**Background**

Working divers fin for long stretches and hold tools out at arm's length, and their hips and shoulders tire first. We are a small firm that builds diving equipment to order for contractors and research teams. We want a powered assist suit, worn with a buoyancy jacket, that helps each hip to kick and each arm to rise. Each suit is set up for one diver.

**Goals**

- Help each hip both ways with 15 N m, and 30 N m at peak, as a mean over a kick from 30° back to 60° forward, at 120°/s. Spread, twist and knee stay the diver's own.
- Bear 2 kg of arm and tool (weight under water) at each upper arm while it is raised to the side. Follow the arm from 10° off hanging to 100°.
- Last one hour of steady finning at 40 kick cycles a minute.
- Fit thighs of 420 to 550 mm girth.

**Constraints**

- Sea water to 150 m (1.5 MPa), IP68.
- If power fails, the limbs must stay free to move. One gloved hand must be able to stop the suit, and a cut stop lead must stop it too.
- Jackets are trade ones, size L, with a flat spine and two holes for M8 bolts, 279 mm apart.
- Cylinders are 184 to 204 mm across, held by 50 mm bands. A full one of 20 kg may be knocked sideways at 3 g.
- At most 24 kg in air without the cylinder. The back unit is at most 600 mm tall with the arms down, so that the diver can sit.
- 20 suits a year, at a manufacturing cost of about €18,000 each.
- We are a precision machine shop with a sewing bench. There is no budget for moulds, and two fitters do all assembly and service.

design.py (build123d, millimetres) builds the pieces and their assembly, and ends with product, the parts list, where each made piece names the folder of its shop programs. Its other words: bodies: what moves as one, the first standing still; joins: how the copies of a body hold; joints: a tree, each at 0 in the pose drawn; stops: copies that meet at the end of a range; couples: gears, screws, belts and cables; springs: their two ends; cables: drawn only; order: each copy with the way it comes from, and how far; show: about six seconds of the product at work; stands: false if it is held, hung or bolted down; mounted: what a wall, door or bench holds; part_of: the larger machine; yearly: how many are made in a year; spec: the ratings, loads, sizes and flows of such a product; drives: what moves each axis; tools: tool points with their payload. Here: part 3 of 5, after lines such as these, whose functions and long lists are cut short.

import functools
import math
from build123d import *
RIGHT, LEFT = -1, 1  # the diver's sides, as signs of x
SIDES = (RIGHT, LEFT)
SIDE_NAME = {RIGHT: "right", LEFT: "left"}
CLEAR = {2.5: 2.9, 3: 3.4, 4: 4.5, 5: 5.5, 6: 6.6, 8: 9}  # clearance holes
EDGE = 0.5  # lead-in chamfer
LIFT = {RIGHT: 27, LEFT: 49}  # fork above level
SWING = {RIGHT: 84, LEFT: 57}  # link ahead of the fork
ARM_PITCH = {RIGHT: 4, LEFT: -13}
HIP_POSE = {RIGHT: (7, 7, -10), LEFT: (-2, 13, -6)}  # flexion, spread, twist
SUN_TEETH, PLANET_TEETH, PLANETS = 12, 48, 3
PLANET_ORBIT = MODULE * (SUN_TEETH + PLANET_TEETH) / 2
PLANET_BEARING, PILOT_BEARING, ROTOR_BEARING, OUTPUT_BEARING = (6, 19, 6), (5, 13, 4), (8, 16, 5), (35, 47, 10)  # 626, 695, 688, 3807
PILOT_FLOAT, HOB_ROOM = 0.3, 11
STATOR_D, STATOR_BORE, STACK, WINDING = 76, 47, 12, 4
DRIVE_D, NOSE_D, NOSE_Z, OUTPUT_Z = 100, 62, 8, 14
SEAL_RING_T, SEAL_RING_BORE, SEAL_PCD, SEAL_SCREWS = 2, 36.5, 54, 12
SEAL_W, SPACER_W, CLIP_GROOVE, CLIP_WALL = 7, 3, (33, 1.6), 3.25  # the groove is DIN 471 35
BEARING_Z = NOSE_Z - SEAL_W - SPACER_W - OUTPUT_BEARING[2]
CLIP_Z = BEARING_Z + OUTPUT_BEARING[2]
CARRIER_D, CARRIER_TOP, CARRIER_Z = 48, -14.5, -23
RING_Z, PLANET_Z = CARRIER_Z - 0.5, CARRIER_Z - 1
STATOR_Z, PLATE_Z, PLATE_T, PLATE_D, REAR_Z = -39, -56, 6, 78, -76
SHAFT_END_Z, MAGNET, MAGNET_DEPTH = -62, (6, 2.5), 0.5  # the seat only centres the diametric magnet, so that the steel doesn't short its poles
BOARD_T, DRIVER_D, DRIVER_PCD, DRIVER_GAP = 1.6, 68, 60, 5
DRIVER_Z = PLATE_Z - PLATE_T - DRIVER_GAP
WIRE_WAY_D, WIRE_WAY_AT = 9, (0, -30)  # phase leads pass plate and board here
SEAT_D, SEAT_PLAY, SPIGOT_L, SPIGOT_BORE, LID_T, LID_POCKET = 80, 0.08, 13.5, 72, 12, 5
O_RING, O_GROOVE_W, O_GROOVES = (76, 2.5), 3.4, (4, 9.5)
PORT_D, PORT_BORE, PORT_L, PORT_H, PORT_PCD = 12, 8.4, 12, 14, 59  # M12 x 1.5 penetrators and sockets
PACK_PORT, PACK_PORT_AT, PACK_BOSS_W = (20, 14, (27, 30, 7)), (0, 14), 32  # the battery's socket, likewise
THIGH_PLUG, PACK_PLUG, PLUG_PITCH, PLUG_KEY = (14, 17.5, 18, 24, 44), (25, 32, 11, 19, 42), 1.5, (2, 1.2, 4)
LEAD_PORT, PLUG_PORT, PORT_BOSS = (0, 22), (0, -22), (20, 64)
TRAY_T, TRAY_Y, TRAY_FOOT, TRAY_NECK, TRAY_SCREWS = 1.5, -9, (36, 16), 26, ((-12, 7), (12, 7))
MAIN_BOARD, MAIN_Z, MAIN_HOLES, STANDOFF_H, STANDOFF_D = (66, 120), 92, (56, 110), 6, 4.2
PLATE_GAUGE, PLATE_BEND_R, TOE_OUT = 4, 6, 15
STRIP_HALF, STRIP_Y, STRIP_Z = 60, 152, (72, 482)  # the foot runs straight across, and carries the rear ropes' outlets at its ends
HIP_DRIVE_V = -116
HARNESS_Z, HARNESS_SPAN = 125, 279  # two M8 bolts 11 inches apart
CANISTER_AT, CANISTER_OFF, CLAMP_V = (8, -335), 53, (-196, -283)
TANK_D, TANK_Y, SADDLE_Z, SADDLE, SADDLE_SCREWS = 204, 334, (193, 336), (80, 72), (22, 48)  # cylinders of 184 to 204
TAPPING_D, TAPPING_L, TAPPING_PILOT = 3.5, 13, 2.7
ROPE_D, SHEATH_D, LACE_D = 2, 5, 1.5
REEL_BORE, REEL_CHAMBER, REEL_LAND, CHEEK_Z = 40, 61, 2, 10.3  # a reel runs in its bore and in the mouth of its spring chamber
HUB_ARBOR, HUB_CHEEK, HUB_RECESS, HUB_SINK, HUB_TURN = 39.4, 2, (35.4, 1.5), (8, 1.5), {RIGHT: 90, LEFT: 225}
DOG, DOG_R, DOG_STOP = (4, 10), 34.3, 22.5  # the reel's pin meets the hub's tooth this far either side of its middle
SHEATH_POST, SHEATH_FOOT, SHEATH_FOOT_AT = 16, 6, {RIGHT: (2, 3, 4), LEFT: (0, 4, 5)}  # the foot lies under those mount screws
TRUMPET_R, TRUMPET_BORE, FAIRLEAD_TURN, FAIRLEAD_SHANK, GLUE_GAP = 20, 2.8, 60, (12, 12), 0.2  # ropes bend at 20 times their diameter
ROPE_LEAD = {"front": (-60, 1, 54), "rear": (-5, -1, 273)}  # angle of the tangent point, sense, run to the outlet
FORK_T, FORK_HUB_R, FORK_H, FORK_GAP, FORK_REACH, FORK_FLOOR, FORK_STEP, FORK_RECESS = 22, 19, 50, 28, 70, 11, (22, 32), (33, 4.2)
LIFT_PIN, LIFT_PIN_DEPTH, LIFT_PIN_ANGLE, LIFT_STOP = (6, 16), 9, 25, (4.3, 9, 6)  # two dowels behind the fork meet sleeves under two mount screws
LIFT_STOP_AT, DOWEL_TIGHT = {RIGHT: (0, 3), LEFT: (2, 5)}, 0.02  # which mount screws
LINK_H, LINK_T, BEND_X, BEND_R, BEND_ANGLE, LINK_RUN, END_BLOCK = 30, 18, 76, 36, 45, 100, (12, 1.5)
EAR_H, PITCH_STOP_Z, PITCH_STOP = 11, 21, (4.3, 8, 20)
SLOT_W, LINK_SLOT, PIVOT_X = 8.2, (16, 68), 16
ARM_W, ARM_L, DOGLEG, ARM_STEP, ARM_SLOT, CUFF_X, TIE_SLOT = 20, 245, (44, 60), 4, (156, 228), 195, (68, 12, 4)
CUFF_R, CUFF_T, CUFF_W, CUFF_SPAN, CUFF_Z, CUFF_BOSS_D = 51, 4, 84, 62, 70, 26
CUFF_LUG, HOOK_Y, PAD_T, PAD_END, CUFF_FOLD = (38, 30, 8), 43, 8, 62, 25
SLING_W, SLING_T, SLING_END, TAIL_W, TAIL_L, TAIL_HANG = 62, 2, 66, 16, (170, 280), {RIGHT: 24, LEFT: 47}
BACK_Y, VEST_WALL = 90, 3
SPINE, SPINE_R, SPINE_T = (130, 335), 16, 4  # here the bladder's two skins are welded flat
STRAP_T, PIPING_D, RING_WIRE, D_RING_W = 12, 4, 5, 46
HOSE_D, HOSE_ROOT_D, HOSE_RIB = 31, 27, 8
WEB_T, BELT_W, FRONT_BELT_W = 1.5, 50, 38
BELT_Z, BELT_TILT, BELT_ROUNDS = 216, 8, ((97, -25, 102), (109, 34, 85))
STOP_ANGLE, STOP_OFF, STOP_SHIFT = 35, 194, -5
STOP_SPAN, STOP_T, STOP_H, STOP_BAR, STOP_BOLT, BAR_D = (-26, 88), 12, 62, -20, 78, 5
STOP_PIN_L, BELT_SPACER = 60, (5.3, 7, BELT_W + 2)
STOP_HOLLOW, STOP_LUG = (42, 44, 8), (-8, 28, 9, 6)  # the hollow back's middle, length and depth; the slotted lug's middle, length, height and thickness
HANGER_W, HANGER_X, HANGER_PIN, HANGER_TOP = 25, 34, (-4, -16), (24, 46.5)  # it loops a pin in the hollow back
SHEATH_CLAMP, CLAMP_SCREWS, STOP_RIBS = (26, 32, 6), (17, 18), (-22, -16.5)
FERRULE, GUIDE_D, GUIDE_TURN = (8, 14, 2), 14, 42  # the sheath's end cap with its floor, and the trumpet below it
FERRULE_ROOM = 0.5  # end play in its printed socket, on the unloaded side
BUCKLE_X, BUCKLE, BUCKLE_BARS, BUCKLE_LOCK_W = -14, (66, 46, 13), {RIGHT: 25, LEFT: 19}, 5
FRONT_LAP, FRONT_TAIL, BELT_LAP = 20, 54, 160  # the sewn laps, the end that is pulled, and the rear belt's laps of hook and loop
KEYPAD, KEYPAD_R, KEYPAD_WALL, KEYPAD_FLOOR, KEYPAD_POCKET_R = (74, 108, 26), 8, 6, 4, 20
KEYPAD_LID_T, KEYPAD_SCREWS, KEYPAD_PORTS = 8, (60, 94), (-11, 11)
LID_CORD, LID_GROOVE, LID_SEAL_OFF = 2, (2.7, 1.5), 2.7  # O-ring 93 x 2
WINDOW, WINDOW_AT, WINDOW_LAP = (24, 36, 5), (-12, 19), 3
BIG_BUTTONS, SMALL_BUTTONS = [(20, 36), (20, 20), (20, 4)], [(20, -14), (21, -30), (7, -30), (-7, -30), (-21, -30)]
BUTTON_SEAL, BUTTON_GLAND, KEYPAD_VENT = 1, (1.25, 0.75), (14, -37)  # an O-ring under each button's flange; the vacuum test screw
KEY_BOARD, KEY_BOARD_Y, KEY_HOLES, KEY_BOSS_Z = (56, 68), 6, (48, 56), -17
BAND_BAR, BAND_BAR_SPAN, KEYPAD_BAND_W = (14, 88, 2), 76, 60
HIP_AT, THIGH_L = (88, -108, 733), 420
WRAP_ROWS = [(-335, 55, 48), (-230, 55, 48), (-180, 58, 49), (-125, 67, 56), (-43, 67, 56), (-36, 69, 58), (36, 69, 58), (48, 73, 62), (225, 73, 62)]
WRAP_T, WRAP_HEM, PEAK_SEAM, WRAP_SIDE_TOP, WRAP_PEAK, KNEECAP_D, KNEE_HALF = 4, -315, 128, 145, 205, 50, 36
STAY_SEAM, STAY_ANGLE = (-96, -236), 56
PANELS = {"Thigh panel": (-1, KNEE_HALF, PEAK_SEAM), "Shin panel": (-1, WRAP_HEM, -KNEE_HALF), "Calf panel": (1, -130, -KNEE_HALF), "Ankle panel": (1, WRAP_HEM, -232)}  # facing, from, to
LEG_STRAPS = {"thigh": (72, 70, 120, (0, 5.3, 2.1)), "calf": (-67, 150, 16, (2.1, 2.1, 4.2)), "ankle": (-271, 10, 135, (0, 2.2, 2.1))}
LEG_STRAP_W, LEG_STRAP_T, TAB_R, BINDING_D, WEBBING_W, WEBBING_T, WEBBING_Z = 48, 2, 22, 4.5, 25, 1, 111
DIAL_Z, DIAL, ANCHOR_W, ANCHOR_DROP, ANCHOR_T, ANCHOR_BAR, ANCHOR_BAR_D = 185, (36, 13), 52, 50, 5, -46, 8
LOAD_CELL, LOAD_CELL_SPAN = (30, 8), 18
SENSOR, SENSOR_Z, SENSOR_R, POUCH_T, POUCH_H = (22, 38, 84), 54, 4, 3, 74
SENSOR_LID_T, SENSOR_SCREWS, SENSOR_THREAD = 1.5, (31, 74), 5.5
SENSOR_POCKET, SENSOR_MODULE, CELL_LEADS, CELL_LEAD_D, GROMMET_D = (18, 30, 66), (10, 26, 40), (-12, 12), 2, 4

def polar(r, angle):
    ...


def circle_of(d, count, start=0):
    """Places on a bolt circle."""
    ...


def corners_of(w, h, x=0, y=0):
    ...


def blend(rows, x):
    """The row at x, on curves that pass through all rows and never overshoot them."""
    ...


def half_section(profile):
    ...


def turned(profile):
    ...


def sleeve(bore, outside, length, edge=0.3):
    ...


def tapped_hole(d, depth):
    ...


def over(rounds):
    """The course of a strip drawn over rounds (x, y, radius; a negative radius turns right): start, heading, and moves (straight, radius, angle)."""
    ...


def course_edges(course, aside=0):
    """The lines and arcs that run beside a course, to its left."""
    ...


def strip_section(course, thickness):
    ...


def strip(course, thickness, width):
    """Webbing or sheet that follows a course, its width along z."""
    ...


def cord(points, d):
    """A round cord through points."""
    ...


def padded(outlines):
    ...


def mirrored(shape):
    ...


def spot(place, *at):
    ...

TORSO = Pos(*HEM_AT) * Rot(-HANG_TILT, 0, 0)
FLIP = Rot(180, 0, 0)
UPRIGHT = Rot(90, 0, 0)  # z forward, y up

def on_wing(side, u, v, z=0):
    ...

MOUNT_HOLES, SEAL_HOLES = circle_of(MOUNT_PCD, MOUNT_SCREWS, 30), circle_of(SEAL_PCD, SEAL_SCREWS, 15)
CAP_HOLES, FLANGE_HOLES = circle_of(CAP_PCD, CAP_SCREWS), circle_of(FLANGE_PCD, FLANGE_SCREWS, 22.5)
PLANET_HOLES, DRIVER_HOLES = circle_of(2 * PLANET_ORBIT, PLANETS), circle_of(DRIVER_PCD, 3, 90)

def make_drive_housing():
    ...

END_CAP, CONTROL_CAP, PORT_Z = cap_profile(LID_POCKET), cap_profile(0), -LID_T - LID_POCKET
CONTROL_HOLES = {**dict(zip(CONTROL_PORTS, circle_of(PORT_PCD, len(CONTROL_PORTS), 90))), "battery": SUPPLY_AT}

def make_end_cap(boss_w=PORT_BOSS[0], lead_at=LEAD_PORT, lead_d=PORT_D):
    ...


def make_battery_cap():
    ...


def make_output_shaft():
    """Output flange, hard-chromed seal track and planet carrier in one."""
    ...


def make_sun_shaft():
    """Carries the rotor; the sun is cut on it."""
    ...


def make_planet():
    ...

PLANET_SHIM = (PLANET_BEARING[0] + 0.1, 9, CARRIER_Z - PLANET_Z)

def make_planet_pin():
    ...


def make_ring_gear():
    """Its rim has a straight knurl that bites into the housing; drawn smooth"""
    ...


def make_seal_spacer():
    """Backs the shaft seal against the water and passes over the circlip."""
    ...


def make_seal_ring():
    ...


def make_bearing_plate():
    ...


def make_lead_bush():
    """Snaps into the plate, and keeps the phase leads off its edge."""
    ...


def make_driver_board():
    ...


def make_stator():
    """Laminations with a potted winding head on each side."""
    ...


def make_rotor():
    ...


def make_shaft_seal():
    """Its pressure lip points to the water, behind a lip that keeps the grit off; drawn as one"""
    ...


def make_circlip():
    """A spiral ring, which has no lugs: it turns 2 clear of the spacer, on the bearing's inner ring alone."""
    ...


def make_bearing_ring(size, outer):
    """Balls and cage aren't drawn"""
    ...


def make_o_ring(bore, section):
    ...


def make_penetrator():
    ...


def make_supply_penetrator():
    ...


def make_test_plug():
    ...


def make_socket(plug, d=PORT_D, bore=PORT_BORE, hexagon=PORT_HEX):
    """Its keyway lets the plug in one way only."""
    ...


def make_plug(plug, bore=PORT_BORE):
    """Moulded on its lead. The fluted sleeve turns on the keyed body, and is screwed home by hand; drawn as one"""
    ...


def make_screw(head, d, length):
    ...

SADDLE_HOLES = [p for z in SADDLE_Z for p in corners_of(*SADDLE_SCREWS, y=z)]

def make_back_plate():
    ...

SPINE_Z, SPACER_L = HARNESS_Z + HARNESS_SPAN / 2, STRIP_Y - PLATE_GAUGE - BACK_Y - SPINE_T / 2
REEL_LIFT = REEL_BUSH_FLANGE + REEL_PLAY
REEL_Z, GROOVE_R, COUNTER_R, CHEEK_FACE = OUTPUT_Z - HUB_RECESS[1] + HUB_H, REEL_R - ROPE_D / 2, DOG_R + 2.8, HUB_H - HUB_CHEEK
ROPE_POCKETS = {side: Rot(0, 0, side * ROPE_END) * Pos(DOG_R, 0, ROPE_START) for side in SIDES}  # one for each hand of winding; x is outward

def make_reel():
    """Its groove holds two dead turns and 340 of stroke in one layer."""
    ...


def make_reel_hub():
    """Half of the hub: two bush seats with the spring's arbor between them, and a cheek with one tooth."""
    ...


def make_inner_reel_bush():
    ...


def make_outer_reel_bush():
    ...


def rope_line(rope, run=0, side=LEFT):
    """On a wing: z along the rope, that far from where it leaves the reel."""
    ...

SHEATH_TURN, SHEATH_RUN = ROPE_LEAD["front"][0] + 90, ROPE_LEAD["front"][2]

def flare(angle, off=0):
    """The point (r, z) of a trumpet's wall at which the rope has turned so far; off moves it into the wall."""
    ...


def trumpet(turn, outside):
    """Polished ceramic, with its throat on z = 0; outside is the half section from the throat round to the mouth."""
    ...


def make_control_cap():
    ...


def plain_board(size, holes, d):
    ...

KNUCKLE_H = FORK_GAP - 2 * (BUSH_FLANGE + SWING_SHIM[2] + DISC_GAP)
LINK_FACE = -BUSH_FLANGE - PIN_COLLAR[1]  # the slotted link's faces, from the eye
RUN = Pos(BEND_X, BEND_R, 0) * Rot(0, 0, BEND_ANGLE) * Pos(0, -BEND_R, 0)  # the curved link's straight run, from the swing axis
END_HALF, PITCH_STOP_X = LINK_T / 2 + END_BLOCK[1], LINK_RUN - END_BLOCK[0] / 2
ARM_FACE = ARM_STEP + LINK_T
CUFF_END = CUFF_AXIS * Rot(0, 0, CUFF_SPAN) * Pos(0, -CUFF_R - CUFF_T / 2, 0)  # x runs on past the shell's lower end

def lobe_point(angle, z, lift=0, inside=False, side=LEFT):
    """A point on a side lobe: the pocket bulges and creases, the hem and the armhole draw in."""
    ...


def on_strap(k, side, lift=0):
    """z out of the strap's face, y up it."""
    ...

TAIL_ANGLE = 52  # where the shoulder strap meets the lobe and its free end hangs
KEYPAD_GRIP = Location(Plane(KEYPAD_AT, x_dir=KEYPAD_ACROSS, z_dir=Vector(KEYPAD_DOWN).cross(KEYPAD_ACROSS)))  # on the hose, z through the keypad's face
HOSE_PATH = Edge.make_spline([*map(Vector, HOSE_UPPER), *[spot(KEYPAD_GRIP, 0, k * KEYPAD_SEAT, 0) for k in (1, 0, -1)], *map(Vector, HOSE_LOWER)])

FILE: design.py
def make_dump_knob():
    with BuildPart() as part:
        revolve(half_section([(1.2, 0), (3.5, 0), (9, -22, 1.5), (1.2, -22)]), Axis.Z)
        with PolarLocations(9, 8):
            Hole(1.6, 19)
    return part.part


def make_lead_coupler():
    return turned([(2, 0), (5, 0), (5, 14), (7.5, 14), (7.5, 34), (9, 34), (9, 40), (6, 40), (6, 62), (2, 62)])


# Belt and cable stops
BELT = Pos(0, 0, BELT_Z) * Rot(-BELT_TILT, 0, 0)
BAR_Y = -STOP_T / 2
BAR_BEND, SPACER_BEND, ANCHOR_BEND = (d / 2 + WEB_T / 2 - 0.2 for d in (BAR_D, BELT_SPACER[1], ANCHOR_BAR_D))  # the loops are bar-tacked tight on their bars


def stop_frame(side):
    """In the belt's frame: on the stop's back, at the sheath; -y is outward."""
    return Rot(0, 0, side * STOP_ANGLE) * Pos(side * STOP_SHIFT, -STOP_OFF, 0)


def hanger_pin(side):
    """It goes in from the rear belt's notch."""
    return Pos(side * (STOP_BOLT - 8), *HANGER_PIN) * Rot(0, -side * 90, 0)


def clamp_face():
    return Pos(0, -STOP_T - 2, 0) * UPRIGHT


def cable_seat():
    """The sheath's way above, the ferrule's socket, the rope's way below; y is up."""
    with BuildPart() as seat:
        Cylinder(FERRULE[0] / 2, FERRULE[1] + FERRULE_ROOM, rotation=(-90, 0, 0), align=(Align.CENTER, Align.CENTER, Align.MIN))
        Cylinder(SHEATH_D / 2 + 0.1, STOP_H, rotation=(-90, 0, 0), align=(Align.CENTER, Align.CENTER, Align.MIN))
        Cylinder(ROPE_D / 2 + 0.6, 2 * STOP_H, rotation=(-90, 0, 0))
    return seat.part


GUIDE_L = flare(GUIDE_TURN)[1]
GUIDE_AT = Pos(0, GUIDE_L - STOP_H / 2, 0) * UPRIGHT  # on the clamp's face: the mouth is flush with the stop's lower edge


def make_rope_guide():
    """The front rope turns over it toward the thigh."""
    return trumpet(GUIDE_TURN, [(GUIDE_D / 2, 0), (GUIDE_D / 2, GUIDE_L)])


def make_sheath_ferrule():
    """Spreads the sheath's thrust over 42 mm2 of the nylon."""
    d, length, floor = FERRULE
    return turned([(TRUMPET_BORE / 2, 0), (d / 2, 0), (d / 2, length, EDGE), (SHEATH_D / 2 + 0.05, length), (SHEATH_D / 2 + 0.05, floor), (TRUMPET_BORE / 2, floor)])

@functools.cache
def make_left_belt_stop():
    """Takes the sheath's thrust. The rear belt loops the spacer on a bolt, the front belt a pin, and the hanger a second pin."""
    with BuildPart() as part:
        with BuildSketch(Plane.XZ):
            with Locations((sum(STOP_SPAN) / 2, 0)):
                RectangleRounded(STOP_SPAN[1] - STOP_SPAN[0], STOP_H, 4)
        extrude(amount=STOP_T)
        with BuildSketch(Plane.XZ):
            with Locations((STOP_LUG[0], STOP_H / 2)):
                RectangleRounded(STOP_LUG[1], 2 * STOP_LUG[2], 3)
            with Locations((STOP_LUG[0], STOP_H / 2 + 2.5)):
                RectangleRounded(STOP_LUG[1] - 9, 5, 1, mode=Mode.SUBTRACT)
        extrude(amount=STOP_LUG[3])
        with Locations(clamp_face()):
            Box(*SHEATH_CLAMP[:2], 4, align=(Align.CENTER, Align.CENTER, Align.MAX))
        with Locations((STOP_BOLT - 8, 0, 0)):
            Box(STOP_H, 3 * STOP_T, BELT_W + 2, align=(Align.MIN, Align.CENTER, Align.CENTER), mode=Mode.SUBTRACT)
        with Locations((STOP_BAR + 6, 0, 0)):
            Box(STOP_H, 3 * STOP_T, FRONT_BELT_W + 2, align=(Align.MAX, Align.CENTER, Align.CENTER), mode=Mode.SUBTRACT)
        with Locations(*[(x, -STOP_T - 1, 0) for x in STOP_RIBS]):
            Cylinder(BAR_D / 2, STOP_H - 4)
        with Locations(clamp_face() * GUIDE_AT * Pos(0, 0, GUIDE_L)):
            Cylinder(GUIDE_D / 2 + 2, (STOP_H - SHEATH_CLAMP[1]) / 2 - 0.2, align=(Align.CENTER, Align.CENTER, Align.MAX))
            Hole((GUIDE_D + GLUE_GAP) / 2, GUIDE_L)
        with Locations((STOP_BAR, BAR_Y, -STOP_H / 2)):
            Hole(BAR_D / 2 - 0.04, STOP_PIN_L)
        with Locations((STOP_BOLT, BAR_Y, 0)):
            Hole(CLEAR[5] / 2)
        with Locations((STOP_HOLLOW[0], 0, 0)):
            Box(STOP_HOLLOW[1], 2 * STOP_HOLLOW[2], STOP_H - 12, mode=Mode.SUBTRACT)
        with Locations(hanger_pin(LEFT)):
            Cylinder(BAR_D / 2 - 0.04, STOP_PIN_L, align=(Align.CENTER, Align.CENTER, Align.MIN), mode=Mode.SUBTRACT)
        with Locations(clamp_face()):
            add(cable_seat(), mode=Mode.SUBTRACT)
            with Locations(*corners_of(*CLAMP_SCREWS)):
                Hole(2.3 / 2, 11)
    return part.part


def make_right_belt_stop():
    return mirrored(make_left_belt_stop())


def make_stop_pin():
    """Its grooves swell it and hold it in the nylon; drawn smooth"""
    return turned([(0, 0), (BAR_D / 2, 0, EDGE), (BAR_D / 2, STOP_PIN_L, EDGE), (0, STOP_PIN_L)])


def make_sheath_clamp():
    """Keeps the sheath's ferrule in its seat."""
    with BuildPart() as part:
        with BuildSketch():
            RectangleRounded(*SHEATH_CLAMP[:2], 3)
            with Locations(*corners_of(*CLAMP_SCREWS)):
                Circle(CLEAR[3] / 2, mode=Mode.SUBTRACT)
        extrude(amount=SHEATH_CLAMP[2])
        with Locations((0, 0, SHEATH_CLAMP[2] - 3)):
            Cylinder(5.5, SHEATH_CLAMP[1], rotation=(90, 0, 0))  # ridge over the sheath
        split(bisect_by=Plane.XY)
        add(cable_seat(), mode=Mode.SUBTRACT)
    return part.part


def looped(rounds, length):
    """A course that loops its last round and lies back along itself for that length, to be sewn there."""
    start, heading, moves = over([*rounds, (*rounds[-2][:2], 0)])
    (run, radius, angle), step = moves[-2], math.radians(54)
    close = (2 * radius * math.cos(step) - WEB_T - 0.1) / math.sin(step)
    turn = math.copysign(math.degrees(step), angle)
    return start, heading, [*moves[:-2], (run, radius, math.copysign(180, angle) + turn), (close, radius, -turn), (length, 0, 0)]


def both_ways(half):
    """A course that starts along +x and its mirror image, as one."""
    start, _, moves = half
    tip, turns = course_edges(half)[-1] @ 1, [m[1:] for m in moves[:-1]]
    lengths = [m[0] for m in moves[:0:-1]] + [2 * moves[0][0]] + [m[0] for m in moves[1:]]
    return (2 * start[0] - tip.X, tip.Y), -sum(m[2] for m in moves), [(length, *turn) for length, turn in zip(lengths, turns[::-1] + turns + [(0, 0)])]


def bar_at(side, x):
    return tuple(spot(stop_frame(side), side * x, BAR_Y))[:2]


BELT_BACK_Y, FRONT_BELT_Y = BELT_ROUNDS[1][1] + BELT_ROUNDS[1][2], bar_at(LEFT, STOP_BAR)[1] - BAR_BEND
FRONT_BELT_SPAN = {side: abs(bar_at(side, STOP_BAR)[0] - BUCKLE_X - side * BUCKLE_BARS[side]) for side in SIDES}
HANGER_COURSE = looped([(*HANGER_TOP, 0), (HANGER_PIN[0] + 12, 14, 9), (*HANGER_PIN, -BAR_BEND)], FRONT_LAP)


def rear_belt_course():
    """Each end loops its spacer and lies back inside the belt, where hook and loop holds it: 80 of lap can be let out at each side, or as much taken in."""
    start, heading, moves = looped([(0, BELT_BACK_Y, 0), *[(x, y, -r) for x, y, r in BELT_ROUNDS[::-1]], (*bar_at(LEFT, STOP_BOLT), -SPACER_BEND)], 0)
    (run, radius, _), (close, _, turn) = moves[-3:-1]
    straight, inside = run - 2 * radius * math.sin(math.radians(turn)) - close * math.cos(math.radians(turn)), BELT_ROUNDS[0][2] - WEB_T - 0.1
    return both_ways((start, heading, [*moves[:-1], (straight, inside, -moves[1][2]), (BELT_LAP - straight + inside * math.radians(moves[1][2]), 0, 0)]))


def front_belt_course(side):
    """The right one is sewn at both ends. The left one runs through the buckle's ladder lock, and its tail is pulled by up to 50."""
    start, heading, moves = both_ways(looped([(0, side * BAR_BEND, 0), (FRONT_BELT_SPAN[side] / 2, 0, -side * BAR_BEND)], FRONT_TAIL if side == LEFT else FRONT_LAP))
    return start, heading, [*moves[:-1], (FRONT_LAP, 0, 0)]


REAR_BELT_COURSE = rear_belt_course()


def make_hanger_strap():
    """Sewn along the jacket's lower shoulder strap: the front rope's pull hangs on the shoulder."""
    return strip(HANGER_COURSE, WEB_T, HANGER_W)


def make_rear_belt():
    return strip(REAR_BELT_COURSE, WEB_T, BELT_W)


def make_front_belt(side):
    return strip(front_belt_course(side), WEB_T, FRONT_BELT_W)


def make_belt_buckle():
    """Side release, for 38 webbing, drawn shut. The left half is a ladder lock: the loaded belt pinches its own tail under the end bar."""
    with BuildPart() as part:
        with BuildSketch(Plane.XZ):
            RectangleRounded(*BUCKLE[:2], 5)
            with Locations((-2, -BUCKLE[1] / 2 - 3), (-2, BUCKLE[1] / 2 + 3)):
                Ellipse(11, 9, mode=Mode.SUBTRACT)
        extrude(amount=BUCKLE[2] / 2, both=True)
        chamfer([e for f in part.faces().filter_by(Axis.Y) for e in f.edges()], 1.5)
        with Locations(*[(side * (BUCKLE_BARS[side] + 7), 0, 0) for side in SIDES]):
            Box(25, 2 * BUCKLE[2], FRONT_BELT_W + 1, mode=Mode.SUBTRACT)
        with Locations(*[(side * BUCKLE_BARS[side], 0, 0) for side in SIDES]):
            Cylinder(BAR_D / 2, BUCKLE[1] - 4)
        with Locations((BUCKLE[0] / 2 - 1, BAR_BEND - 1.5 * WEB_T, 0)):
            Box(BUCKLE_LOCK_W, BUCKLE[2] / 2 - 1, FRONT_BELT_W + 2, align=(Align.MAX, Align.MAX, Align.CENTER))
    return part.part


def make_belt_keeper():
    """Covers the belt's end where it lies back on itself."""
    with BuildPart() as part:
        with BuildSketch(Plane.YZ):
            RectangleRounded(2 * WEB_T + 3.5, BELT_W + 5, 2)
            Rectangle(2 * WEB_T + 0.2, BELT_W + 0.6, mode=Mode.SUBTRACT)
        extrude(amount=10, both=True)
    return part.part


# Keypad
KEYPAD_HOLES, KEYPAD_THREAD, KEY_THREAD, BAND_THREAD = corners_of(*KEYPAD_SCREWS), 7, 5.5, 5.5
KEYPAD_FLOOR_Z, KEYPAD_PORT_Z = KEYPAD_FLOOR - KEYPAD[2], -10
KEY_BOSSES, BAND_HOLES = corners_of(*KEY_HOLES, y=KEY_BOARD_Y), [(0, -BAND_BAR_SPAN / 2), (0, BAND_BAR_SPAN / 2)]


def keypad_ring(off):
    """The outline that runs so far outside a pocket that leaves the case a wall of even thickness."""
    return KEYPAD[0] - 2 * (KEYPAD_WALL - off), KEYPAD[1] - 2 * (KEYPAD_WALL - off), KEYPAD_POCKET_R + off


def make_keypad_case():
    with BuildPart() as part:
        with BuildSketch():
            RectangleRounded(*KEYPAD[:2], KEYPAD_R)
        extrude(amount=-KEYPAD[2])
        with BuildSketch():
            with Locations((0, (PORT_L - KEYPAD_WALL) / 2)):
                RectangleRounded(KEYPAD[0] - 2 * KEYPAD_WALL, KEYPAD[1] - KEYPAD_WALL - PORT_L, KEYPAD_POCKET_R)
        extrude(amount=KEY_BOSS_Z, mode=Mode.SUBTRACT)
        with BuildSketch():
            RectangleRounded(*keypad_ring(LID_SEAL_OFF + LID_GROOVE[0] / 2))
            RectangleRounded(*keypad_ring(LID_SEAL_OFF - LID_GROOVE[0] / 2), mode=Mode.SUBTRACT)
        extrude(amount=-LID_GROOVE[1], mode=Mode.SUBTRACT)
        with BuildSketch(Plane.XY.offset(KEY_BOSS_Z)):  # the ledge that is left carries the board
            with Locations((0, KEY_BOARD_Y - 4)):
                RectangleRounded(KEY_HOLES[0] - 10, BAND_BAR_SPAN - 16, 6)
        extrude(amount=KEYPAD_FLOOR_Z - KEY_BOSS_Z, mode=Mode.SUBTRACT)
        with Locations(*KEYPAD_HOLES):
            add(tapped_hole(3, KEYPAD_THREAD), mode=Mode.SUBTRACT)
        with Locations(*[(x, y, KEY_BOSS_Z) for x, y in KEY_BOSSES]):
            add(tapped_hole(2.5, KEY_THREAD), mode=Mode.SUBTRACT)
        with Locations(*[Pos(x, y, -KEYPAD[2]) * FLIP for x, y in BAND_HOLES]):
            add(tapped_hole(3, BAND_THREAD), mode=Mode.SUBTRACT)
        with Locations(KEYPAD_VENT):
            Hole(5 / 2)
        with Locations(*[Pos(x, -KEYPAD[1] / 2, KEYPAD_PORT_Z) * UPRIGHT for x in KEYPAD_PORTS]):
            Hole(PORT_D / 2, PORT_L + 3)
    return part.part


def make_keypad_seal():
    with BuildSketch() as course:
        RectangleRounded(*keypad_ring(LID_SEAL_OFF))
    with BuildPart() as part:
        with BuildSketch(Plane(course.wire() @ 0, z_dir=course.wire() % 0)):
            Circle(LID_CORD / 2)
        sweep(path=course.wire())
    return part.part


def make_keypad_lid():
    with BuildPart() as part:
        with BuildSketch():
            RectangleRounded(*KEYPAD[:2], KEYPAD_R)
            with Locations(WINDOW_AT):
                RectangleRounded(*WINDOW[:2], 3.5, mode=Mode.SUBTRACT)
            for holes, d in ((KEYPAD_HOLES, CLEAR[3]), (BIG_BUTTONS, 12), (SMALL_BUTTONS, 8)):
                with Locations(*holes):
                    Circle(d / 2, mode=Mode.SUBTRACT)
        extrude(amount=KEYPAD_LID_T)
        with BuildSketch(Plane.XY.offset(KEYPAD_LID_T)):
            with Locations(WINDOW_AT):
                RectangleRounded(WINDOW[0] + 2 * WINDOW_LAP, WINDOW[1] + 2 * WINDOW_LAP, 4)
        extrude(amount=-WINDOW[2], mode=Mode.SUBTRACT)
        for holes, d in ((BIG_BUTTONS, 12), (SMALL_BUTTONS, 8)):
            with Locations(*[(x, y, KEYPAD_LID_T) for x, y in holes]):
                Hole(d / 2 + BUTTON_GLAND[0], BUTTON_GLAND[1])
    return part.part


def make_window():
    """Bedded in polyurethane sealant; the water presses it onto its seat."""
    with BuildPart() as part:
        with BuildSketch():
            RectangleRounded(WINDOW[0] + 2 * WINDOW_LAP - 0.6, WINDOW[1] + 2 * WINDOW_LAP - 0.6, 4)
        extrude(amount=WINDOW[2])
    return part.part


def make_button(d, high):
    """Its flange squeezes the O-ring by a quarter."""
    flange = d / 2 + BUTTON_GLAND[0] + 0.6
    return turned([(0, -KEYPAD_LID_T - 4), (d / 2, -KEYPAD_LID_T - 4, EDGE), (d / 2, 0), (flange, 0), (flange, 1.2), (d / 2 + 1, 1.2), (d / 2 + 1, high, 0.8), (0, high)])


def make_display():
    with BuildPart() as part:
        Box(WINDOW[0] + 4, WINDOW[1] + 4, 3, align=(Align.CENTER, Align.CENTER, Align.MAX))
    return part.part


def make_keypad_board():
    return plain_board(KEY_BOARD, KEY_HOLES, 2.7)


def make_band_bar():
    with BuildPart() as part:
        with BuildSketch():
            SlotOverall(BAND_BAR[1], BAND_BAR[0], rotation=90)
            with Locations(*BAND_HOLES):
                Circle(CLEAR[3] / 2, mode=Mode.SUBTRACT)
        extrude(amount=BAND_BAR[2])
    return part.part


BAND_RISE = HOSE_D / 2 + BAND_BAR[2] + 2.5 + WEB_T / 2  # from the hose's middle to the band under the case
KEYPAD_BAND_COURSE = over([(-0.1, BAND_RISE, 0), (-28, BAND_RISE - 4, 4), (0, 0, HOSE_D / 2 + WEB_T / 2 - 0.2), (28, BAND_RISE - 4, 4), (0.1, BAND_RISE, 0)])


def make_keypad_band():
    return strip(KEYPAD_BAND_COURSE, WEB_T, KEYPAD_BAND_W)


# Leg wraps: the knee is the origin, the front is -y
@functools.cache
def leg_last(inset):
    """The form that the panels take: two half rounds with a flat at the front and the back."""
    heights = [WRAP_ROWS[0][0]]
    for low, high in zip(WRAP_ROWS, WRAP_ROWS[1:]):
        steps = 1 if low[1:] == high[1:] else 4
        heights += [low[0] + (high[0] - low[0]) * (k + 1) / steps for k in range(steps)]
    outlines = []
    for z in heights:
        a, b = blend(WRAP_ROWS, z)
        flat, r = a - b, b - inset
        outlines.append(Wire([Edge.make_line((-flat, -r, z), (flat, -r, z)), Edge.make_three_point_arc((flat, -r, z), (flat + r, 0, z), (flat, r, z)),
                              Edge.make_line((flat, r, z), (-flat, r, z)), Edge.make_three_point_arc((-flat, r, z), (-flat - r, 0, z), (-flat, -r, z))]))
    return padded(outlines)


SEAM_Y = 0.05  # front and rear panels butt at the sides: the outer seam is sewn, the inner one opens under the straps to suit the leg


def make_wrap_panel(name):
    facing, low, high = PANELS[name]
    with BuildPart() as part:
        with Locations((0, facing * (SEAM_Y + 50), (low + high) / 2)):
            Box(200, 100, high - low)
        add(leg_last(0), mode=Mode.INTERSECT)
        add(leg_last(WRAP_T), mode=Mode.SUBTRACT)
    return part.part


def half_round(z, crown=90, angle=17):
    """The course of a panel round the front of the leg, from seam to seam: a round at each side and a flatter crown."""
    a, b = (size - WRAP_T / 2 for size in blend(WRAP_ROWS, z))
    cos, sin = polar(1, angle)
    r = (a - crown * sin - WRAP_T * cos) / (1 - sin)
    tip = b - SEAM_Y - crown * (1 - cos) - WRAP_T * sin - r * cos
    return (-a, -SEAM_Y), -90, [(tip, r, 90 - angle), (WRAP_T, crown, 2 * angle), (WRAP_T, r, 90 - angle), (tip, 0, 0)]


KNEE_COURSE, PEAK_COURSE = half_round(0), half_round(PEAK_SEAM, 150, 6)


def peak_height(share):
    return WRAP_SIDE_TOP + (WRAP_PEAK - WRAP_SIDE_TOP) * math.sin(math.pi * share) ** 2


def make_thigh_peak():
    """Rises under the anchor."""
    run = Wire(course_edges(PEAK_COURSE))
    stations = [Plane(run @ t + Vector(0, 0, peak_height(t)) + (run % t) * {0: -2, 1: 2}.get(t, 0), x_dir=(0, 0, 1), z_dir=run % t) for t in (k / 20 for k in range(21))]
    with BuildPart() as part:
        extrude(Pos(0, 0, PEAK_SEAM) * strip_section(PEAK_COURSE, WRAP_T), WRAP_PEAK + 2 - PEAK_SEAM, dir=(0, 0, 1))
        loft([station * Pos(40, 0) * Face.make_rect(80, 4 * WRAP_T) for station in stations], mode=Mode.SUBTRACT)
    return part.part


def make_peak_binding():
    run = Wire(course_edges(PEAK_COURSE))
    return cord([run @ t + Vector(0, 0, peak_height(t) + WRAP_T / 2 - 0.6) for t in (0.01 + 0.98 * k / 16 for k in range(17))], WRAP_T)


def on_wrap(z, angle, off):
    """A point of the wrap's front half, so many degrees round from the flat, and so far off the cloth."""
    a, b = blend(WRAP_ROWS, z)
    ahead, aside = polar(b + off, angle)
    return Vector(aside + math.copysign(a - b, angle), -ahead, z)


def make_hem_binding():
    return cord([on_wrap(WRAP_HEM + 2.6, angle, BINDING_D / 2 - 0.8) for angle in range(-88, 89, 16)], BINDING_D)


def make_stay_seam():
    """The stitched pocket of a side stay, down the shin and up again."""
    heights = [STAY_SEAM[0] + (STAY_SEAM[1] - STAY_SEAM[0]) * k / 12 for k in range(13)]
    rows = [[on_wrap(z, STAY_ANGLE + k * 7, 0.5) for z in heights[::-k]] for k in (-1, 1)]
    return cord([*rows[0], on_wrap(STAY_SEAM[1] - 6, STAY_ANGLE, 0.5), *rows[1]], 2)


def make_knee_panel():
    """Open at the kneecap; the hole is cut square to the cloth."""
    run, front = Wire(course_edges(KNEE_COURSE)), -blend(WRAP_ROWS, 0)[1]
    rim = [(run @ (0.5 + s / run.length) + Vector(0, 0, z), (run % (0.5 + s / run.length)).cross(Vector(0, 0, 1))) for s, z in circle_of(KNEECAP_D, 24)]
    with BuildPart() as part:
        extrude(strip_section(KNEE_COURSE, WRAP_T), KNEE_HALF, both=True)
        add(padded([Wire(Edge.make_spline([p + n * (y - p.Y) / n.Y for p, n in rim], periodic=True, parameters=list(range(25)))) for y in (front - 2, front + 3 * WRAP_T)]), mode=Mode.SUBTRACT)
    return part.part


def make_kneecap_binding():
    points = []
    for x, z in (polar(KNEECAP_D / 2 + 3, -89 + k * 358 / 20) for k in range(21)):
        points.append((x, x * x / 180 - blend(WRAP_ROWS, 0)[1] - 2.5, z))
    return cord(points, 7)


def leg_course(thickness, z, first, last, rises):
    """Counter-clockwise round the leg at that height and on over its own start; it begins on the round on -x and ends on that on +x."""
    a, b = blend(WRAP_ROWS, z)
    flat, r, tip = a - b, b + thickness / 2, thickness + 1
    start = Vector(-flat, 0) + Vector(polar(r, -first - 90)) - Vector(polar(tip, -first))
    rounds = [(2 * flat, r + (low + high) / 2, angle) for low, high, angle in zip((0, *rises), rises, (180, 180, last))]
    return (start.X, start.Y), -first, [(tip, r, first), *rounds, (tip, 0, 0)]


def leg_strap_course(name):
    """Hook-and-loop strap, which closes on itself. That of the thigh laps by 240 on the empty wrap, and by 100 on a thigh of 550."""
    return leg_course(LEG_STRAP_T, *LEG_STRAPS[name])


def tab_plane(name):
    """Square to the middle of the tab's round end: x toward the tip, z outward."""
    run = Wire(course_edges(leg_strap_course(name)))
    t = 1 - TAB_R / 2 / run.length
    return Plane(run @ t, x_dir=run % t, z_dir=(run % t).cross(Vector(0, 0, 1)))


def make_leg_strap(name):
    start, heading, moves = course = leg_strap_course(name)
    with BuildPart() as corners:  # what rounds the tab, and spares the turn under it
        with BuildSketch(tab_plane(name)):
            Rectangle(TAB_R + 1, LEG_STRAP_W + 2)
            with Locations((TAB_R / 2, 0)):
                RectangleRounded(3 * TAB_R, LEG_STRAP_W, TAB_R, align=(Align.MAX, Align.CENTER), mode=Mode.SUBTRACT)
        extrude(amount=6, both=True)
        add(strip((start, heading, moves[:2]), LEG_STRAP_T + 0.1, 2 * LEG_STRAP_W), mode=Mode.SUBTRACT)
    with BuildPart() as part:
        extrude(strip_section(course, LEG_STRAP_T), LEG_STRAP_W / 2, both=True)
        add(corners.part, mode=Mode.SUBTRACT)
    return part.part


def make_tab_binding(name):
    """Bias tape round the tab's edge."""
    run = Wire(course_edges(leg_strap_course(name), -LEG_STRAP_T / 2 - BINDING_D / 2 + 0.6))
    half, r = LEG_STRAP_W / 2 - 1.5, TAB_R - 1.5
    upper = [(s, half) for s in (74, 60, 46, 32)] + [(r - x, half - r + z) for x, z in (polar(r, a) for a in (90, 65, 40, 15))]
    return cord([run @ (1 - s / run.length) + Vector(0, 0, z) for s, z in upper + [(s, -z) for s, z in upper[::-1]]], BINDING_D)


WEBBING_COURSE = leg_course(WEBBING_T, WEBBING_Z, 100, 130, (1.1, 1.1, 2.2))
THIGH_FRONT = WRAP_ROWS[-1][2]


def make_thigh_webbing():
    return strip(WEBBING_COURSE, WEBBING_T, WEBBING_W)


ANCHOR_BAR_Z = LEG_STRAP_T + WEB_T + ANCHOR_BAR_D / 2
CELL_Z = ANCHOR_T - 1


def make_anchor():
    """Holds the load cell and its dial; the strap loops the raised bar at its foot."""
    collar = LOAD_CELL[0] / 2 + 6
    with BuildPart() as part:
        with BuildSketch():
            Circle(ANCHOR_W / 2)
            RectangleRounded(ANCHOR_W, ANCHOR_DROP, 3, align=(Align.CENTER, Align.MAX))
        extrude(amount=ANCHOR_T)
        with Locations((0, 0, ANCHOR_T)):
            Cone(collar + 2, collar, LOAD_CELL[1] - 2, align=(Align.CENTER, Align.CENTER, Align.MIN))
        with BuildSketch():
            with Locations((0, -ANCHOR_DROP)):
                RectangleRounded(ANCHOR_W - 6, 24, 3, align=(Align.CENTER, Align.MIN))
        extrude(amount=ANCHOR_BAR_Z + ANCHOR_BAR_D / 2 + 0.5)
        with Locations((0, ANCHOR_BAR + 7, 0)):
            Box(WEBBING_W + 2, 20, 30, align=(Align.CENTER, Align.MAX, Align.CENTER), mode=Mode.SUBTRACT)
        with Locations((0, ANCHOR_BAR, ANCHOR_BAR_Z)):
            Cylinder(ANCHOR_BAR_D / 2, ANCHOR_W - 10, rotation=(0, 90, 0))
        with Locations((0, 0, CELL_Z)):
            Cylinder(LOAD_CELL[0] / 2 + 0.3, 20, align=(Align.CENTER, Align.CENTER, Align.MIN), mode=Mode.SUBTRACT)
        with Locations((0, 0, CELL_Z + 2)):
            Box(2 * ANCHOR_W, 4, 20, align=(Align.CENTER, Align.CENTER, Align.MIN), mode=Mode.SUBTRACT)  # the cell's lead leaves to either side
        with Locations(*[Pos(0, k * LOAD_CELL_SPAN / 2, 0) * FLIP for k in (-1, 1)]):
            CounterBoreHole(CLEAR[3] / 2, 3.2, 1.8)
    return part.part


def make_load_cell():
    with BuildPart() as part:
        revolve(half_section([(0, 0), (LOAD_CELL[0] / 2, 0, EDGE), (LOAD_CELL[0] / 2, LOAD_CELL[1] - 1), (6, LOAD_CELL[1] - 1), (6, LOAD_CELL[1]), (0, LOAD_CELL[1])]), Axis.Z)
        with Locations(*[(0, k * LOAD_CELL_SPAN / 2, 0) for k in (-1, 1)]):
            Hole(3 / 2, 5.5)
        with Locations((0, 0, LOAD_CELL[1])):
            Hole(5 / 2, 7)
    return part.part


def make_dial():
    """Ratchet winch for the lace, on an M5 stud."""
    r, h = DIAL[0] / 2, DIAL[1]
    with BuildPart() as part:
        revolve(half_section([(0, -5.5), (2.5, -5.5, EDGE), (2.5, 0), (r - 3, 0), (r - 3, 4), (r, 4), (r, h - 3), (r - 4, h), (8, h), (8, h - 1), (0, h - 1)]), Axis.Z)
        with Locations((0, 0, h)):
            with PolarLocations(r + 0.8, 18):
                Hole(1.8, h - 5)
    return part.part


ANCHOR_STRAP_COURSE = looped([(0, -ANCHOR_BEND, 0), (DIAL_Z + ANCHOR_BAR - LEG_STRAPS["thigh"][0] + 20, 0, ANCHOR_BEND)], 62)


def make_anchor_strap():
    return strip(ANCHOR_STRAP_COURSE, WEB_T, WEBBING_W)


def make_ladder_lock():
    with BuildPart() as part:
        with BuildSketch():
            RectangleRounded(WEBBING_W + 9, 26, 4)
            with Locations((0, -5.5), (0, 5.5)):
                RectangleRounded(WEBBING_W + 1, 7, 1.5, mode=Mode.SUBTRACT)
        extrude(amount=4)
    return part.part


SENSOR_FLOOR = SENSOR[0] / 2 - SENSOR_POCKET[0]
SENSOR_MOUTH, SENSOR_HOLES = SENSOR[0] / 2 - SENSOR_LID_T, corners_of(*SENSOR_SCREWS, y=SENSOR[2] / 2)
SENSOR_POCKET_Z, MODULE_TOP = SENSOR[2] - PORT_L - SENSOR_POCKET[2] / 2, SENSOR[2] - PORT_L - 4


def make_sensor_case():
    """Open toward the leg (+x), and filled with resin once the module is wired."""
    with BuildPart() as part:
        with BuildSketch(Plane.YZ.offset(SENSOR_MOUTH)):
            RectangleRounded(SENSOR[1], SENSOR[2], SENSOR_R, align=(Align.CENTER, Align.MIN))
        extrude(amount=SENSOR_LID_T - SENSOR[0])
        with Locations(*[Location(Plane.YZ) * Pos(y, z, SENSOR_MOUTH) for y, z in SENSOR_HOLES]):
            add(tapped_hole(3, SENSOR_THREAD), mode=Mode.SUBTRACT)
        with BuildSketch(Plane.YZ.offset(SENSOR_FLOOR)):
            with Locations((0, SENSOR_POCKET_Z)):
                RectangleRounded(*SENSOR_POCKET[1:], 5.5)
        extrude(amount=SENSOR_POCKET[0], mode=Mode.SUBTRACT)
        with Locations((1, 0, SENSOR[2])):
            Hole(PORT_D / 2, SENSOR[2] - SENSOR_POCKET_Z)
        with Locations(*[(1, y, SENSOR[2]) for y in CELL_LEADS]):
            Hole(GROMMET_D / 2, SENSOR[2] - SENSOR_POCKET_Z)
    return part.part


def make_sensor_lid():
    """Covers the resin, which is the seal."""
    with BuildPart() as part:
        with BuildSketch():
            RectangleRounded(SENSOR[1], SENSOR[2], SENSOR_R, align=(Align.CENTER, Align.MIN))
            with Locations(*SENSOR_HOLES):
                Circle(CLEAR[3] / 2, mode=Mode.SUBTRACT)
        extrude(amount=SENSOR_LID_T)
    return part.part


def make_lead_grommet():
    bore, neck = CELL_LEAD_D / 2, GROMMET_D / 2 + 0.1
    return turned([(bore, -PORT_L), (neck, -PORT_L, 0.3), (neck, 0), (3, 0), (1.7, 8), (bore, 8)])


def make_sensor_module():
    with BuildPart() as part:
        with Locations((SENSOR_FLOOR, 0, MODULE_TOP)):
            Box(*SENSOR_MODULE, align=(Align.MIN, Align.CENTER, Align.MAX))
    return part.part


def make_potting():
    with BuildPart() as part:
        with BuildSketch(Plane.YZ.offset(SENSOR_FLOOR)):
            with Locations((0, SENSOR_POCKET_Z)):
                RectangleRounded(*SENSOR_POCKET[1:], 5.5)
        extrude(amount=SENSOR_MOUTH - SENSOR_FLOOR)
        add(make_sensor_module(), mode=Mode.SUBTRACT)
        for y, d in ((0, PORT_BORE), *[(y, CELL_LEAD_D + 0.1) for y in CELL_LEADS]):
            with Locations((1, y, SENSOR[2])):
                Hole(d / 2, SENSOR[2] - MODULE_TOP)
    return part.part


POUCH_HALF = (SENSOR[0] / 2 + POUCH_T / 2, SENSOR[1] / 2 + POUCH_T / 2)
POUCH_BEND = 1.5 * POUCH_T
POUCH_COURSE = over([(POUCH_HALF[0], 0.1, 0), *[(i * (POUCH_HALF[0] - POUCH_BEND), j * (POUCH_HALF[1] - POUCH_BEND + 1), POUCH_BEND) for i, j in ((1, 1), (-1, 1), (-1, -1), (1, -1))], (POUCH_HALF[0], -0.1, 0)])


def make_pouch():
    return strip(POUCH_COURSE, POUCH_T, POUCH_H)


def make_pouch_floor():
    with BuildPart() as part:
        with BuildSketch():
            RectangleRounded(SENSOR[0] + 2 * POUCH_T, SENSOR[1] + 2 * POUCH_T + 2, 2 * POUCH_T)
        extrude(amount=POUCH_T)
    return part.part


def make_rope_eye():
    """Swaged on the rope under a shrink sleeve; the lace is tied to its eye."""
    with BuildPart() as part:
        revolve(half_section([(0, 0), (2.2, 0), (4.5, -10), (4.5, -26), (2.5, -31), (0, -31)]), Axis.Z)
        with BuildSketch(Plane.XZ):
            with Locations((0, -35)):
                Circle(6)
                Circle(3.2, mode=Mode.SUBTRACT)
        extrude(amount=1.6, both=True)
        Hole(ROPE_D / 2 + 0.1)
    return part.part


# Places
DRIVE_NAMES = ["right lift", "left lift", "right reel", "left reel"]
DRIVES = [on_wing(side, 0, v) for v in (0, HIP_DRIVE_V) for side in SIDES]
OUTPUTS = [drive * Rot(0, 0, turn) for drive, turn in zip(DRIVES, (180 - LIFT[RIGHT], LIFT[LEFT], 0, 0))]
ORBITS = [out * Rot(0, 0, k * 360 / PLANETS) * Pos(PLANET_ORBIT, 0, 0) for out in OUTPUTS for k in range(PLANETS)]
DRIVERS = [drive * Pos(0, 0, DRIVER_Z) * Rot(0, 180, 0) for drive in DRIVES]
CANISTERS = [on_wing(side, *CANISTER_AT, -CANISTER_OFF) * Rot(-90, 0, turn) for side, turn in zip(SIDES, (90, 0))]  # battery, controller
CAPS = [*[drive * Pos(0, 0, REAR_Z) for drive in DRIVES], *CANISTERS]
PACK_SOCKET = CAPS[4] * Pos(*PACK_PORT_AT, PORT_Z) * FLIP
PORTS = {name: CAPS[5] * Pos(x, y, -LID_T) * FLIP for name, (x, y) in CONTROL_HOLES.items()}
THIGH_SOCKETS, WIRED = [PORTS[f"{hand} thigh"] for hand in SIDE_NAME.values()], (*DRIVE_NAMES, "keypad", "stop")
HARNESS = TORSO * Pos(0, BACK_Y - SPINE_T / 2, SPINE_Z) * UPRIGHT  # on the spine's front, z toward the diver
HARNESS_BOLTS = [HARNESS * Pos(0, k * HARNESS_SPAN / 2, 0) for k in (-1, 1)]
CLAMPS = [on_wing(side, CANISTER_AT[0], v, -CANISTER_OFF) * Rot(-90, 0, 0) for side in SIDES for v in CLAMP_V]
SADDLES = [TORSO * Pos(0, STRIP_Y, z) for z in SADDLE_Z]
MAIN = CANISTERS[1] * Pos(0, TRAY_Y + TRAY_T / 2 + STANDOFF_H, MAIN_Z) * Rot(0, 0, 180) * UPRIGHT
UP = [Rot(0, 0, 0), FLIP]  # as it is, and turned over
HUBS = [drive * Pos(0, 0, REEL_Z) * Rot(0, 0, 90 + side * (HUB_TURN[side] - 90)) * up for drive, side in zip(DRIVES[2:], SIDES) for up in UP]  # front and rear rope of each side
HUB_SIDES = [side for side in SIDES for _ in UP]
REELS = [hub * Pos(0, 0, REEL_LIFT) * Rot(0, 0, side * DOG_STOP) for hub, side in zip(HUBS, HUB_SIDES)]  # unloaded, so wound in by their springs
SPIRALS = [hub * Pos(0, 0, REEL_LIFT + CHEEK_Z / 2) * UP[side == RIGHT] for hub, side in zip(HUBS, HUB_SIDES)]
ROPE_STOPS = [reel * ROPE_POCKETS[side] for reel, side in zip(REELS, HUB_SIDES)]
MOUNTS = [[drive * Pos(x, y, PLATE_GAUGE) for k, (x, y) in enumerate(MOUNT_HOLES) if k not in taken] for drive, taken in zip(DRIVES, [*LIFT_STOP_AT.values(), *SHEATH_FOOT_AT.values()])]
SHEATH_BLOCKS = [drive * Pos(0, 0, PLATE_GAUGE) * Rot(0, 0, side * SHEATH_TURN) for drive, side in zip(DRIVES[2:], SIDES)]
SHEATH_SCREWS = [drive * Pos(*MOUNT_HOLES[k], PLATE_GAUGE + SHEATH_FOOT) for drive, side in zip(DRIVES[2:], SIDES) for k in SHEATH_FOOT_AT[side]]
LIFT_STOPS = [drive * Pos(*MOUNT_HOLES[k], PLATE_GAUGE) for drive, side in zip(DRIVES, SIDES) for k in LIFT_STOP_AT[side]]
SADDLE_BOLTS = [TORSO * Pos(x, STRIP_Y, z) * Rot(-90, 0, 0) for x, z in SADDLE_HOLES]

OUTLETS = {(side, rope): on_wing(side, 0, 0) * rope_line(rope, ROPE_LEAD[rope][2], side) for side in SIDES for rope in ROPE_LEAD}
ADJUSTERS, FAIRLEADS = ([OUTLETS[side, rope] for side in SIDES] for rope in ROPE_LEAD)

FORKS = [out * Pos(0, 0, OUTPUT_Z) for out in OUTPUTS[:2]]
HINGES = [fork * Pos(FORK_REACH, 0, FORK_T / 2) * UPRIGHT for fork in FORKS]
KNUCKLES = [hinge * Rot(0, 0, SWING[side]) for hinge, side in zip(HINGES, SIDES)]
KNUCKLE_FACES = [knuckle * turn * Pos(0, 0, KNUCKLE_H / 2) for knuckle in KNUCKLES for turn in UP]
UPPERS = [knuckle * up for knuckle, up in zip(KNUCKLES, UP)]  # the left knuckle is the right one turned over
LINKS = [knuckle * RUN for knuckle in KNUCKLES]
PITCH_STOPS = [link * Pos(PITCH_STOP_X, END_HALF, -side * PITCH_STOP_Z) * Rot(-90, 0, 0) for link, side in zip(LINKS, SIDES)]
PIVOTS = [link * Pos(PIVOT_X, LINK_T / 2 - LINK_FACE, 0) * Rot(-90, 0, 0) for link in LINKS]
ARMS = [pivot * Rot(0, 0, -side * (90 - ARM_PITCH[side])) for pivot, side in zip(PIVOTS, SIDES)]
CUFFS = [arm * Pos(CUFF_X, 0, ARM_FACE - LINK_FACE) for arm in ARMS]
HOOKS = [cuff * CUFF_END * Pos(12, 0, k * HOOK_Y) * Rot(0, 0, TAIL_HANG[side] - CUFF_SPAN) * Rot(-90, 0, 0) for cuff, side in zip(CUFFS, SIDES) for k in (1, -1)]
PINS, EYES = PIVOTS + CUFFS, ARMS + CUFFS

STOPS = [TORSO * BELT * stop_frame(side) for side in SIDES]
STOP_FACES = [stop * clamp_face() for stop in STOPS]
HANGER_PINS = [stop * hanger_pin(side) for stop, side in zip(STOPS, SIDES)]
BUCKLE_AT = TORSO * BELT * Pos(BUCKLE_X, FRONT_BELT_Y + BAR_BEND, 0)
BELT_ENDS = course_edges(REAR_BELT_COURSE, -WEB_T / 2 - 0.05)
KEEPERS = [TORSO * BELT * Location(Plane(end @ t, x_dir=end % t, z_dir=(0, 0, 1))) for end, t in ((BELT_ENDS[2], 0.3), (BELT_ENDS[-3], 0.7))]
GRIP = TORSO * KEYPAD_GRIP
PAD = GRIP * Pos(0, 0, BAND_RISE + WEB_T / 2 + KEYPAD[2])
PAD_PORTS = [PAD * Pos(x, -KEYPAD[1] / 2, KEYPAD_PORT_Z) * UPRIGHT for x in KEYPAD_PORTS]
KEYS = PAD * Pos(0, KEY_BOARD_Y, KEY_BOSS_Z)
BUTTONS = [PAD * Pos(x, y, KEYPAD_LID_T) for x, y in BIG_BUTTONS + SMALL_BUTTONS]
D_RINGS = [TORSO * on_strap(k, side, RING_WIRE / 2 + WEB_T + 0.5) * Rot(-8, 0, 0) for side, k in ((RIGHT, 3.55), (RIGHT, 5.25), (LEFT, 5.25))]
D_RINGS += [TORSO * Pos(lobe_point(30, 8, 3, side=side)) * Rot(0, 0, side * 24) * UPRIGHT for side in SIDES]
INFLATOR = TORSO * Location(Plane(HOSE_PATH @ 1, z_dir=HOSE_PATH % 1))


def hip(side):
    return Pos(side * HIP_AT[0], *HIP_AT[1:])


def leg(side):
    flexion, spread, twist = HIP_POSE[side]
    return hip(side) * Rot(-flexion, -side * spread, twist) * Pos(0, 0, -THIGH_L)


LEGS = [leg(side) for side in SIDES]
LEG_HALVES = [place * Rot(0, 0, turn) for place in LEGS for turn in (0, 180)]  # front and rear of each
LEG_FACES = [half * Pos(0, -THIGH_FRONT, 0) * UPRIGHT for half in LEG_HALVES]
ANCHORS = [face * Pos(0, DIAL_Z, 0) for face in LEG_FACES]
SENSORS = [place * Pos(side * (WRAP_ROWS[-1][1] - THIGH_FRONT), 0, SENSOR_Z) * Rot(0, 0, 90 + side * 105) * Pos(-THIGH_FRONT - 2 * LEG_STRAP_T - POUCH_T - SENSOR[0] / 2, 0, 0)
           for place, side in zip(LEGS, SIDES)]
SENSOR_PORTS = [sensor * Pos(1, 0, SENSOR[2]) for sensor in SENSORS]
SENSOR_LIDS = [sensor * Location(Plane.YZ.offset(SENSOR_MOUTH)) for sensor in SENSORS]
ROPE_EYES = [TORSO * Pos(lobe_point(33, z, lift, side=side)) for side, z, lift in ((RIGHT, 168, 16), (LEFT, 40, 9))] + [Pos(-126, 98, 612), Pos(146, 66, 639), Pos(-52, 0, 630)]
DUMP_KNOBS, COUPLER = [Pos(-127, 0, 727), TORSO * on_strap(5.2, RIGHT, 8) * Pos(38, 0, 0) * Rot(-90, 0, 0)], Pos(158, -88, 664) * Rot(0, 150, 0)
PULL_RINGS = [TORSO * Pos(lobe_point(TAIL_ANGLE, 107, 3.8, side=side)) * Rot(0, 0, side * (TAIL_ANGLE - 8)) * UPRIGHT for side in SIDES]


def strap_places(name, z=None):
    over_end = Rot(0, 180, 0)
    turns = [over_end, over_end] if name == "calf" else [over_end * Rot(0, 0, 180), Rot(0, 0, 180)]
    return [place * Pos(0, 0, z or LEG_STRAPS[name][0]) * turn for place, turn in zip(LEGS, turns)]


def each(places, piece, holes=((0, 0),), z=0, turn=Rot(0, 0, 0)):
    """One copy of the piece in each hole of each place."""
    return [place * Pos(x, y, z) * turn * piece for place in places for x, y in holes]


if __name__ == "__main__":
    penetrator, plug, tapping = make_penetrator(), make_test_plug(), make_screw("pan", TAPPING_D, TAPPING_L)
    assembly = Compound(children=[
        TORSO * make_back_plate(),  # Back plate-1
        *each(DRIVES, make_drive_housing()),  # Drive housing
        *each(OUTPUTS, make_ring_gear(), z=RING_Z),  # Ring gear
        *each(OUTPUTS, make_output_shaft()),  # Output shaft
        *each(ORBITS, make_planet(), z=PLANET_Z, turn=Rot(0, 0, 180 / PLANET_TEETH)),  # Planet
        *each(ORBITS, make_bearing_ring(PLANET_BEARING, True), z=PLANET_Z - PLANET_BEARING[2]),  # Planet bearing outer
        *each(ORBITS, make_bearing_ring(PLANET_BEARING, False), z=PLANET_Z - PLANET_BEARING[2]),  # Planet bearing inner
        *each(ORBITS, make_planet_pin(), z=CARRIER_Z),  # Planet pin
        *each(ORBITS, sleeve(*PLANET_SHIM, 0.05), z=PLANET_Z),  # Planet shim
        *each(DRIVES, make_bearing_ring(OUTPUT_BEARING, True), z=BEARING_Z),  # Output bearing outer
        *each(DRIVES, make_bearing_ring(OUTPUT_BEARING, False), z=BEARING_Z),  # Output bearing inner
        *each(OUTPUTS, make_circlip(), z=CLIP_Z),  # Circlip
        *each(DRIVES, make_seal_spacer(), z=CLIP_Z),  # Seal spacer
        *each(DRIVES, make_shaft_seal(), z=NOSE_Z - SEAL_W),  # Shaft seal
        *each(DRIVES, make_seal_ring(), z=NOSE_Z),  # Seal ring
        *each(DRIVES, make_screw("button", 3, 8), SEAL_HOLES, NOSE_Z + SEAL_RING_T),  # Seal screw
        *each(DRIVES, make_bearing_ring(PILOT_BEARING, True), z=CARRIER_Z + PILOT_FLOAT),  # Pilot bearing outer
        *each(DRIVES, make_bearing_ring(PILOT_BEARING, False), z=CARRIER_Z + PILOT_FLOAT),  # Pilot bearing inner
        *each(OUTPUTS, make_sun_shaft()),  # Sun shaft
        *each(DRIVES, make_rotor(), z=STATOR_Z - STACK),  # Rotor
        *each(DRIVES, make_stator(), z=STATOR_Z),  # Stator
        *each(DRIVES, turned([(0, 0), (MAGNET[0] / 2, 0, 0.15), (MAGNET[0] / 2, MAGNET[1], 0.15), (0, MAGNET[1])]), z=SHAFT_END_Z + MAGNET_DEPTH - MAGNET[1]),  # Encoder magnet
        *each(DRIVES, make_bearing_plate(), z=PLATE_Z),  # Bearing plate
        *each(DRIVES, make_bearing_ring(ROTOR_BEARING, True), z=PLATE_Z - ROTOR_BEARING[2]),  # Rotor bearing outer
        *each(DRIVES, make_bearing_ring(ROTOR_BEARING, False), z=PLATE_Z - ROTOR_BEARING[2]),  # Rotor bearing inner
        *each(DRIVES, make_lead_bush(), [WIRE_WAY_AT], PLATE_Z - PLATE_T),  # Lead bush
        *each(DRIVES, sleeve(2.7, 5, DRIVER_GAP, 0.1), DRIVER_HOLES, DRIVER_Z),  # Board spacer
        *each(DRIVERS, make_driver_board()),  # Driver board
        *each(DRIVERS, make_screw("socket", 2.5, 12), DRIVER_HOLES, BOARD_T),  # Driver screw
        *each(CAPS[:4], make_end_cap()),  # End cap
        CAPS[4] * make_battery_cap(),  # Battery cap-1
        CAPS[5] * make_control_cap(),  # Control cap-1
        *[cap * Pos(0, 0, z) * ring for ring in [make_o_ring(*O_RING)] for cap in CAPS for z in O_GROOVES],  # Cap seal
        *each(CAPS, make_screw("socket", 3, 18), CAP_HOLES, -LID_T, FLIP),  # Cap screw
        PACK_SOCKET * make_socket(PACK_PLUG, *PACK_PORT),  # Battery socket-1
        PACK_SOCKET * make_plug(PACK_PLUG, PACK_PORT[1]),  # Battery plug-1
        *each(THIGH_SOCKETS, make_socket(THIGH_PLUG)),  # Bulkhead socket
        *each(THIGH_SOCKETS, make_plug(THIGH_PLUG)),  # Lead plug
        *each(CAPS[:4], penetrator, [LEAD_PORT], PORT_Z, FLIP),  # Penetrator
        *each(PAD_PORTS + SENSOR_PORTS, penetrator),  # Penetrator
        *each([PORTS[name] for name in WIRED], penetrator),  # Lead gland
        PORTS["battery"] * make_supply_penetrator(),  # Supply penetrator-1
        *each(CAPS[:5], plug, [PLUG_PORT], PORT_Z, FLIP),  # Test plug
        PORTS["test"] * plug,  # Test plug-6
        *each(sum(MOUNTS, []), make_screw("button", 4, 10)),  # Mount screw
        *each(LIFT_STOPS, sleeve(*LIFT_STOP)),  # Lift stop
        *each(LIFT_STOPS, make_screw("button", 4, 16), z=LIFT_STOP[2]),  # Lift stop screw
        *each(HUBS, make_reel_hub()),  # Reel hub
        *each(HUBS, make_inner_reel_bush()),  # Inner reel bush
        *each(HUBS, make_outer_reel_bush(), z=CHEEK_FACE, turn=FLIP),  # Outer reel bush
        *each(REELS, make_reel()),  # Reel
